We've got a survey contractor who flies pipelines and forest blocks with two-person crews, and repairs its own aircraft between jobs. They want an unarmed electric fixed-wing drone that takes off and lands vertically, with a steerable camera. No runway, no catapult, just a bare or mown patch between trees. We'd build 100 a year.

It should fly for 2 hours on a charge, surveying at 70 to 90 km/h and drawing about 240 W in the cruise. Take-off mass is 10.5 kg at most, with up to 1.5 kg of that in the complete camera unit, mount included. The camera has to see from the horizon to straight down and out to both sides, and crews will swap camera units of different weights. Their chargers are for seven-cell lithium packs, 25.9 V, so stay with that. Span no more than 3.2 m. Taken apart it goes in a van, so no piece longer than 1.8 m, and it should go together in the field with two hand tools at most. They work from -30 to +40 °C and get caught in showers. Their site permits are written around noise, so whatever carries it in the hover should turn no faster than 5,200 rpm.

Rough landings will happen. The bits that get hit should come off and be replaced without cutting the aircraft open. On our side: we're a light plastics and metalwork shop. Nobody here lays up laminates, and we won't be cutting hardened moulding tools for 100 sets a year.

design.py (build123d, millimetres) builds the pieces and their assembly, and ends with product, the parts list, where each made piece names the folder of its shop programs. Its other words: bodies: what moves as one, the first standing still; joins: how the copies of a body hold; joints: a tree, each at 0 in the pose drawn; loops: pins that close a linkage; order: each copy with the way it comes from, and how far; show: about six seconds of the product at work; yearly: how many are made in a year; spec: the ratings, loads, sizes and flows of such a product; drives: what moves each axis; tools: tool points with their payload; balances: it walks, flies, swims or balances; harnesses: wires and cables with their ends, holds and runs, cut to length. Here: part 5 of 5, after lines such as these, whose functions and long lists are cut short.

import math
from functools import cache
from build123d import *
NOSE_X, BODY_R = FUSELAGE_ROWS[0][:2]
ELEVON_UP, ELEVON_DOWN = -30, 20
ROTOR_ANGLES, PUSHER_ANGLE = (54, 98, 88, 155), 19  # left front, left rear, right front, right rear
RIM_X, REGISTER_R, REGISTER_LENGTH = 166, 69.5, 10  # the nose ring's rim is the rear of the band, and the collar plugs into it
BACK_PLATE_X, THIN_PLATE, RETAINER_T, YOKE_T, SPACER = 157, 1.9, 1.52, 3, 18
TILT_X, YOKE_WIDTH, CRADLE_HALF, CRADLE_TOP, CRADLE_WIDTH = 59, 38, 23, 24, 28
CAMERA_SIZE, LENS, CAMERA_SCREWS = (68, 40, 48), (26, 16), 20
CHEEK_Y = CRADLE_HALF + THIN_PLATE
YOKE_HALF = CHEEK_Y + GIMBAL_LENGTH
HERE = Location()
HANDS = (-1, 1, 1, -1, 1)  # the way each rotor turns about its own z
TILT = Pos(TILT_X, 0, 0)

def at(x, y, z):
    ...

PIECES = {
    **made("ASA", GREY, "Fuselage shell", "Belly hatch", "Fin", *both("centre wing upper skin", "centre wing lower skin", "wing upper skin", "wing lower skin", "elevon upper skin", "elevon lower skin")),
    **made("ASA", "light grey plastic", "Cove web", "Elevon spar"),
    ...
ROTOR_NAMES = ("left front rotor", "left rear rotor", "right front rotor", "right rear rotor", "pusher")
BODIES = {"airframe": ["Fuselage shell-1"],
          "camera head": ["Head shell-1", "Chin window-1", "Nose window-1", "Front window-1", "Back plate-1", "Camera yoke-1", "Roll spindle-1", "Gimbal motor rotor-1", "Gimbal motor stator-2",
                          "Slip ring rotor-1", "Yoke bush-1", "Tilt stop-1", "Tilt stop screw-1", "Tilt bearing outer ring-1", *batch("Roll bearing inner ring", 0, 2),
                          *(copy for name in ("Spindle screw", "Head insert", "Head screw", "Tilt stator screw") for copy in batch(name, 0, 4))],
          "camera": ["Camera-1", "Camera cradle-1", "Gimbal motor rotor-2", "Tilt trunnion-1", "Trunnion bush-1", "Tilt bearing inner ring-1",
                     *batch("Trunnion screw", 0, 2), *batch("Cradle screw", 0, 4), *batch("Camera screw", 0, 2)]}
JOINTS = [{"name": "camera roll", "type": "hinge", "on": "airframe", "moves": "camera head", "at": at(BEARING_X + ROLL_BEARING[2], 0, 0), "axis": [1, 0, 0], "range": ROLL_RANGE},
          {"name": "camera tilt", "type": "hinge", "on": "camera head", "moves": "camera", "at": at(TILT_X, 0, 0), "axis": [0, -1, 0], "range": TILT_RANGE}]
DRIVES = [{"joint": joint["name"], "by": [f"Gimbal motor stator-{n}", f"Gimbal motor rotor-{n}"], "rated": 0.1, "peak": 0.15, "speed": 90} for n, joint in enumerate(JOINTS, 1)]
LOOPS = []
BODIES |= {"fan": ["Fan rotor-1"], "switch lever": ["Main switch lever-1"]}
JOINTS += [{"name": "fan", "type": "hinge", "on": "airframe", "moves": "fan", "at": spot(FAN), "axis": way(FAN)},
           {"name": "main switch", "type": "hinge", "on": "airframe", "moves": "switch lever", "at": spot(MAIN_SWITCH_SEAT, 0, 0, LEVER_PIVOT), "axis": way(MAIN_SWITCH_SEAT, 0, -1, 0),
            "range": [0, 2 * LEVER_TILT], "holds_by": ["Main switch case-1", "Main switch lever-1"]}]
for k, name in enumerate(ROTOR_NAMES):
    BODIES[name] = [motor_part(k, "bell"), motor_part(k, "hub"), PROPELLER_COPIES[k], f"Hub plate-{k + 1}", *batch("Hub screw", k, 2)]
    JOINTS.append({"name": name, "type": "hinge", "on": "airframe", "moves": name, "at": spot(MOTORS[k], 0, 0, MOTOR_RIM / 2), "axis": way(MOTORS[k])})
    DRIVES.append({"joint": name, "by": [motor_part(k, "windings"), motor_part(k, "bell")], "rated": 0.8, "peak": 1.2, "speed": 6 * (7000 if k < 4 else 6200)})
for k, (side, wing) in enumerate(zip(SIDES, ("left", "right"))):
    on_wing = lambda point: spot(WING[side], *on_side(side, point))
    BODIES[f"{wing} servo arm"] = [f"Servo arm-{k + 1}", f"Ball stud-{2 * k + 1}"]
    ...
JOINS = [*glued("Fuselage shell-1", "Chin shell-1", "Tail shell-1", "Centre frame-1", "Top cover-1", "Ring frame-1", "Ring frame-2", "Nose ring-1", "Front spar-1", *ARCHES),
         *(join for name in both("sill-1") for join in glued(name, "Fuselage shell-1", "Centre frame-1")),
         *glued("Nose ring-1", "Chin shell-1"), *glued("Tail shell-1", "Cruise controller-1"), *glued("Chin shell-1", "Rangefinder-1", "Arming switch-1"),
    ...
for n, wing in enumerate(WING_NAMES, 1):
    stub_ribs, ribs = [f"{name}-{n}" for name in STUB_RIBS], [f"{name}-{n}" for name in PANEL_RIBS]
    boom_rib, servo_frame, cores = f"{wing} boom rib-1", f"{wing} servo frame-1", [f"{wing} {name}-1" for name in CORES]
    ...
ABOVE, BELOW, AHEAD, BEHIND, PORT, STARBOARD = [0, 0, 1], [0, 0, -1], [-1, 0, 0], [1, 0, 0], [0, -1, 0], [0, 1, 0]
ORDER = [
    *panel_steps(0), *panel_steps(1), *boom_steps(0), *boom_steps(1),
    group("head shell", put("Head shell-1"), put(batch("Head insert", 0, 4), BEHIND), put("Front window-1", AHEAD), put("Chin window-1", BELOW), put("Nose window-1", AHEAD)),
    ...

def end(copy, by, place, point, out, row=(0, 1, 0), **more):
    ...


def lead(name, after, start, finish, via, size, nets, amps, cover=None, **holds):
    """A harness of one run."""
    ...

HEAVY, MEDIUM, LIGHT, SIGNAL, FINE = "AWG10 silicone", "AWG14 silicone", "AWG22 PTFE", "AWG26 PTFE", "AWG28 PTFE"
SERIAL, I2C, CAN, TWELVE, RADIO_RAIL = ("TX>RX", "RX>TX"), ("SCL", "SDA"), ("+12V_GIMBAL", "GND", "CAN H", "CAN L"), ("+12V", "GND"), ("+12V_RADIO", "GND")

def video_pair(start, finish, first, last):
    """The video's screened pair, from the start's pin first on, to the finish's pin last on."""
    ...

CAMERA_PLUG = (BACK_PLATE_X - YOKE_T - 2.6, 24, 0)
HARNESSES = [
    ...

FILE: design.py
    {**lead("Camera lead", "Camera screw-1", end("Camera yoke-1", "JST GH 4", HERE, CAMERA_PLUG, STARBOARD, ABOVE, mates="Head.camera", fitted_in_place=True),
         end("Camera-1", "lead", TILT, (0, CAMERA_SIZE[1] / 2, 0), STARBOARD, ABOVE, pitch=0.9),
         [66, at(BACK_PLATE_X - 14, 38, 1), at(TILT_X + 70, YOKE_HALF + 2, 4), "arm", 92, at(TILT_X + 8, YOKE_HALF + 16, 2), at(TILT_X, YOKE_HALF + 8, 0), at(TILT_X, CHEEK_Y + 8, 0)], FINE, TWELVE, 0.5, "braid",
         arm={"tie": "Camera yoke-1", "at": at(TILT_X + 42, YOKE_HALF + YOKE_T + 1.3, 15), "along": AHEAD}), "cables": [video_pair("a", "b", 3, 3)]},
]

spun = lambda turns: {name: 360 * turns * hand for name, hand in zip(ROTOR_NAMES[:4], HANDS)}

product = {
    "name": "Fixed-wing VTOL survey drone",
    "yearly": 100,
    "pieces": PIECES,
    "bodies": BODIES,
    "joins": JOINS,
    "joints": JOINTS,
    "loops": LOOPS,
    "drives": DRIVES,
    "tools": [{"on": "Nose ring-1", "at": at(NOSE_X, 0, REGISTER_R + 2), "payload_kg": 1.5}],
    "balances": True,
    "harnesses": HARNESSES,
    "order": ORDER,
    "show": [{"move": spun(4), "seconds": 1.5, "steady": True},  # hover
             {"move": {**spun(8), "pusher": 1440, "left elevon": ELEVON_UP / 3, "right elevon": ELEVON_UP / 3, "camera tilt": 40}, "seconds": 1.5, "steady": True},  # transition
             {"move": {"pusher": 2880, "left elevon": ELEVON_DOWN, "right elevon": ELEVON_UP, "camera tilt": 90, "camera roll": -90}, "seconds": 1.5, "steady": True},  # on the wing, looking down
             {"move": {"pusher": 4320 + 90 - PUSHER_ANGLE, "left elevon": ELEVON_UP, "right elevon": ELEVON_DOWN, "camera roll": 90}, "seconds": 1.5, "steady": True},
             {"move": {**spun(11), "left elevon": 0, "right elevon": 0, "camera tilt": 0, "camera roll": 0}, "seconds": 1, "steady": True}],  # landing
    "spec": {"size": [None, 2815, None], "grams": 10500, "volts": 25.9, "watts": 240, "run_hours": 2, "use": "aircraft, outdoor", "celsius": [-30, 40], "rpm": 5200},
}
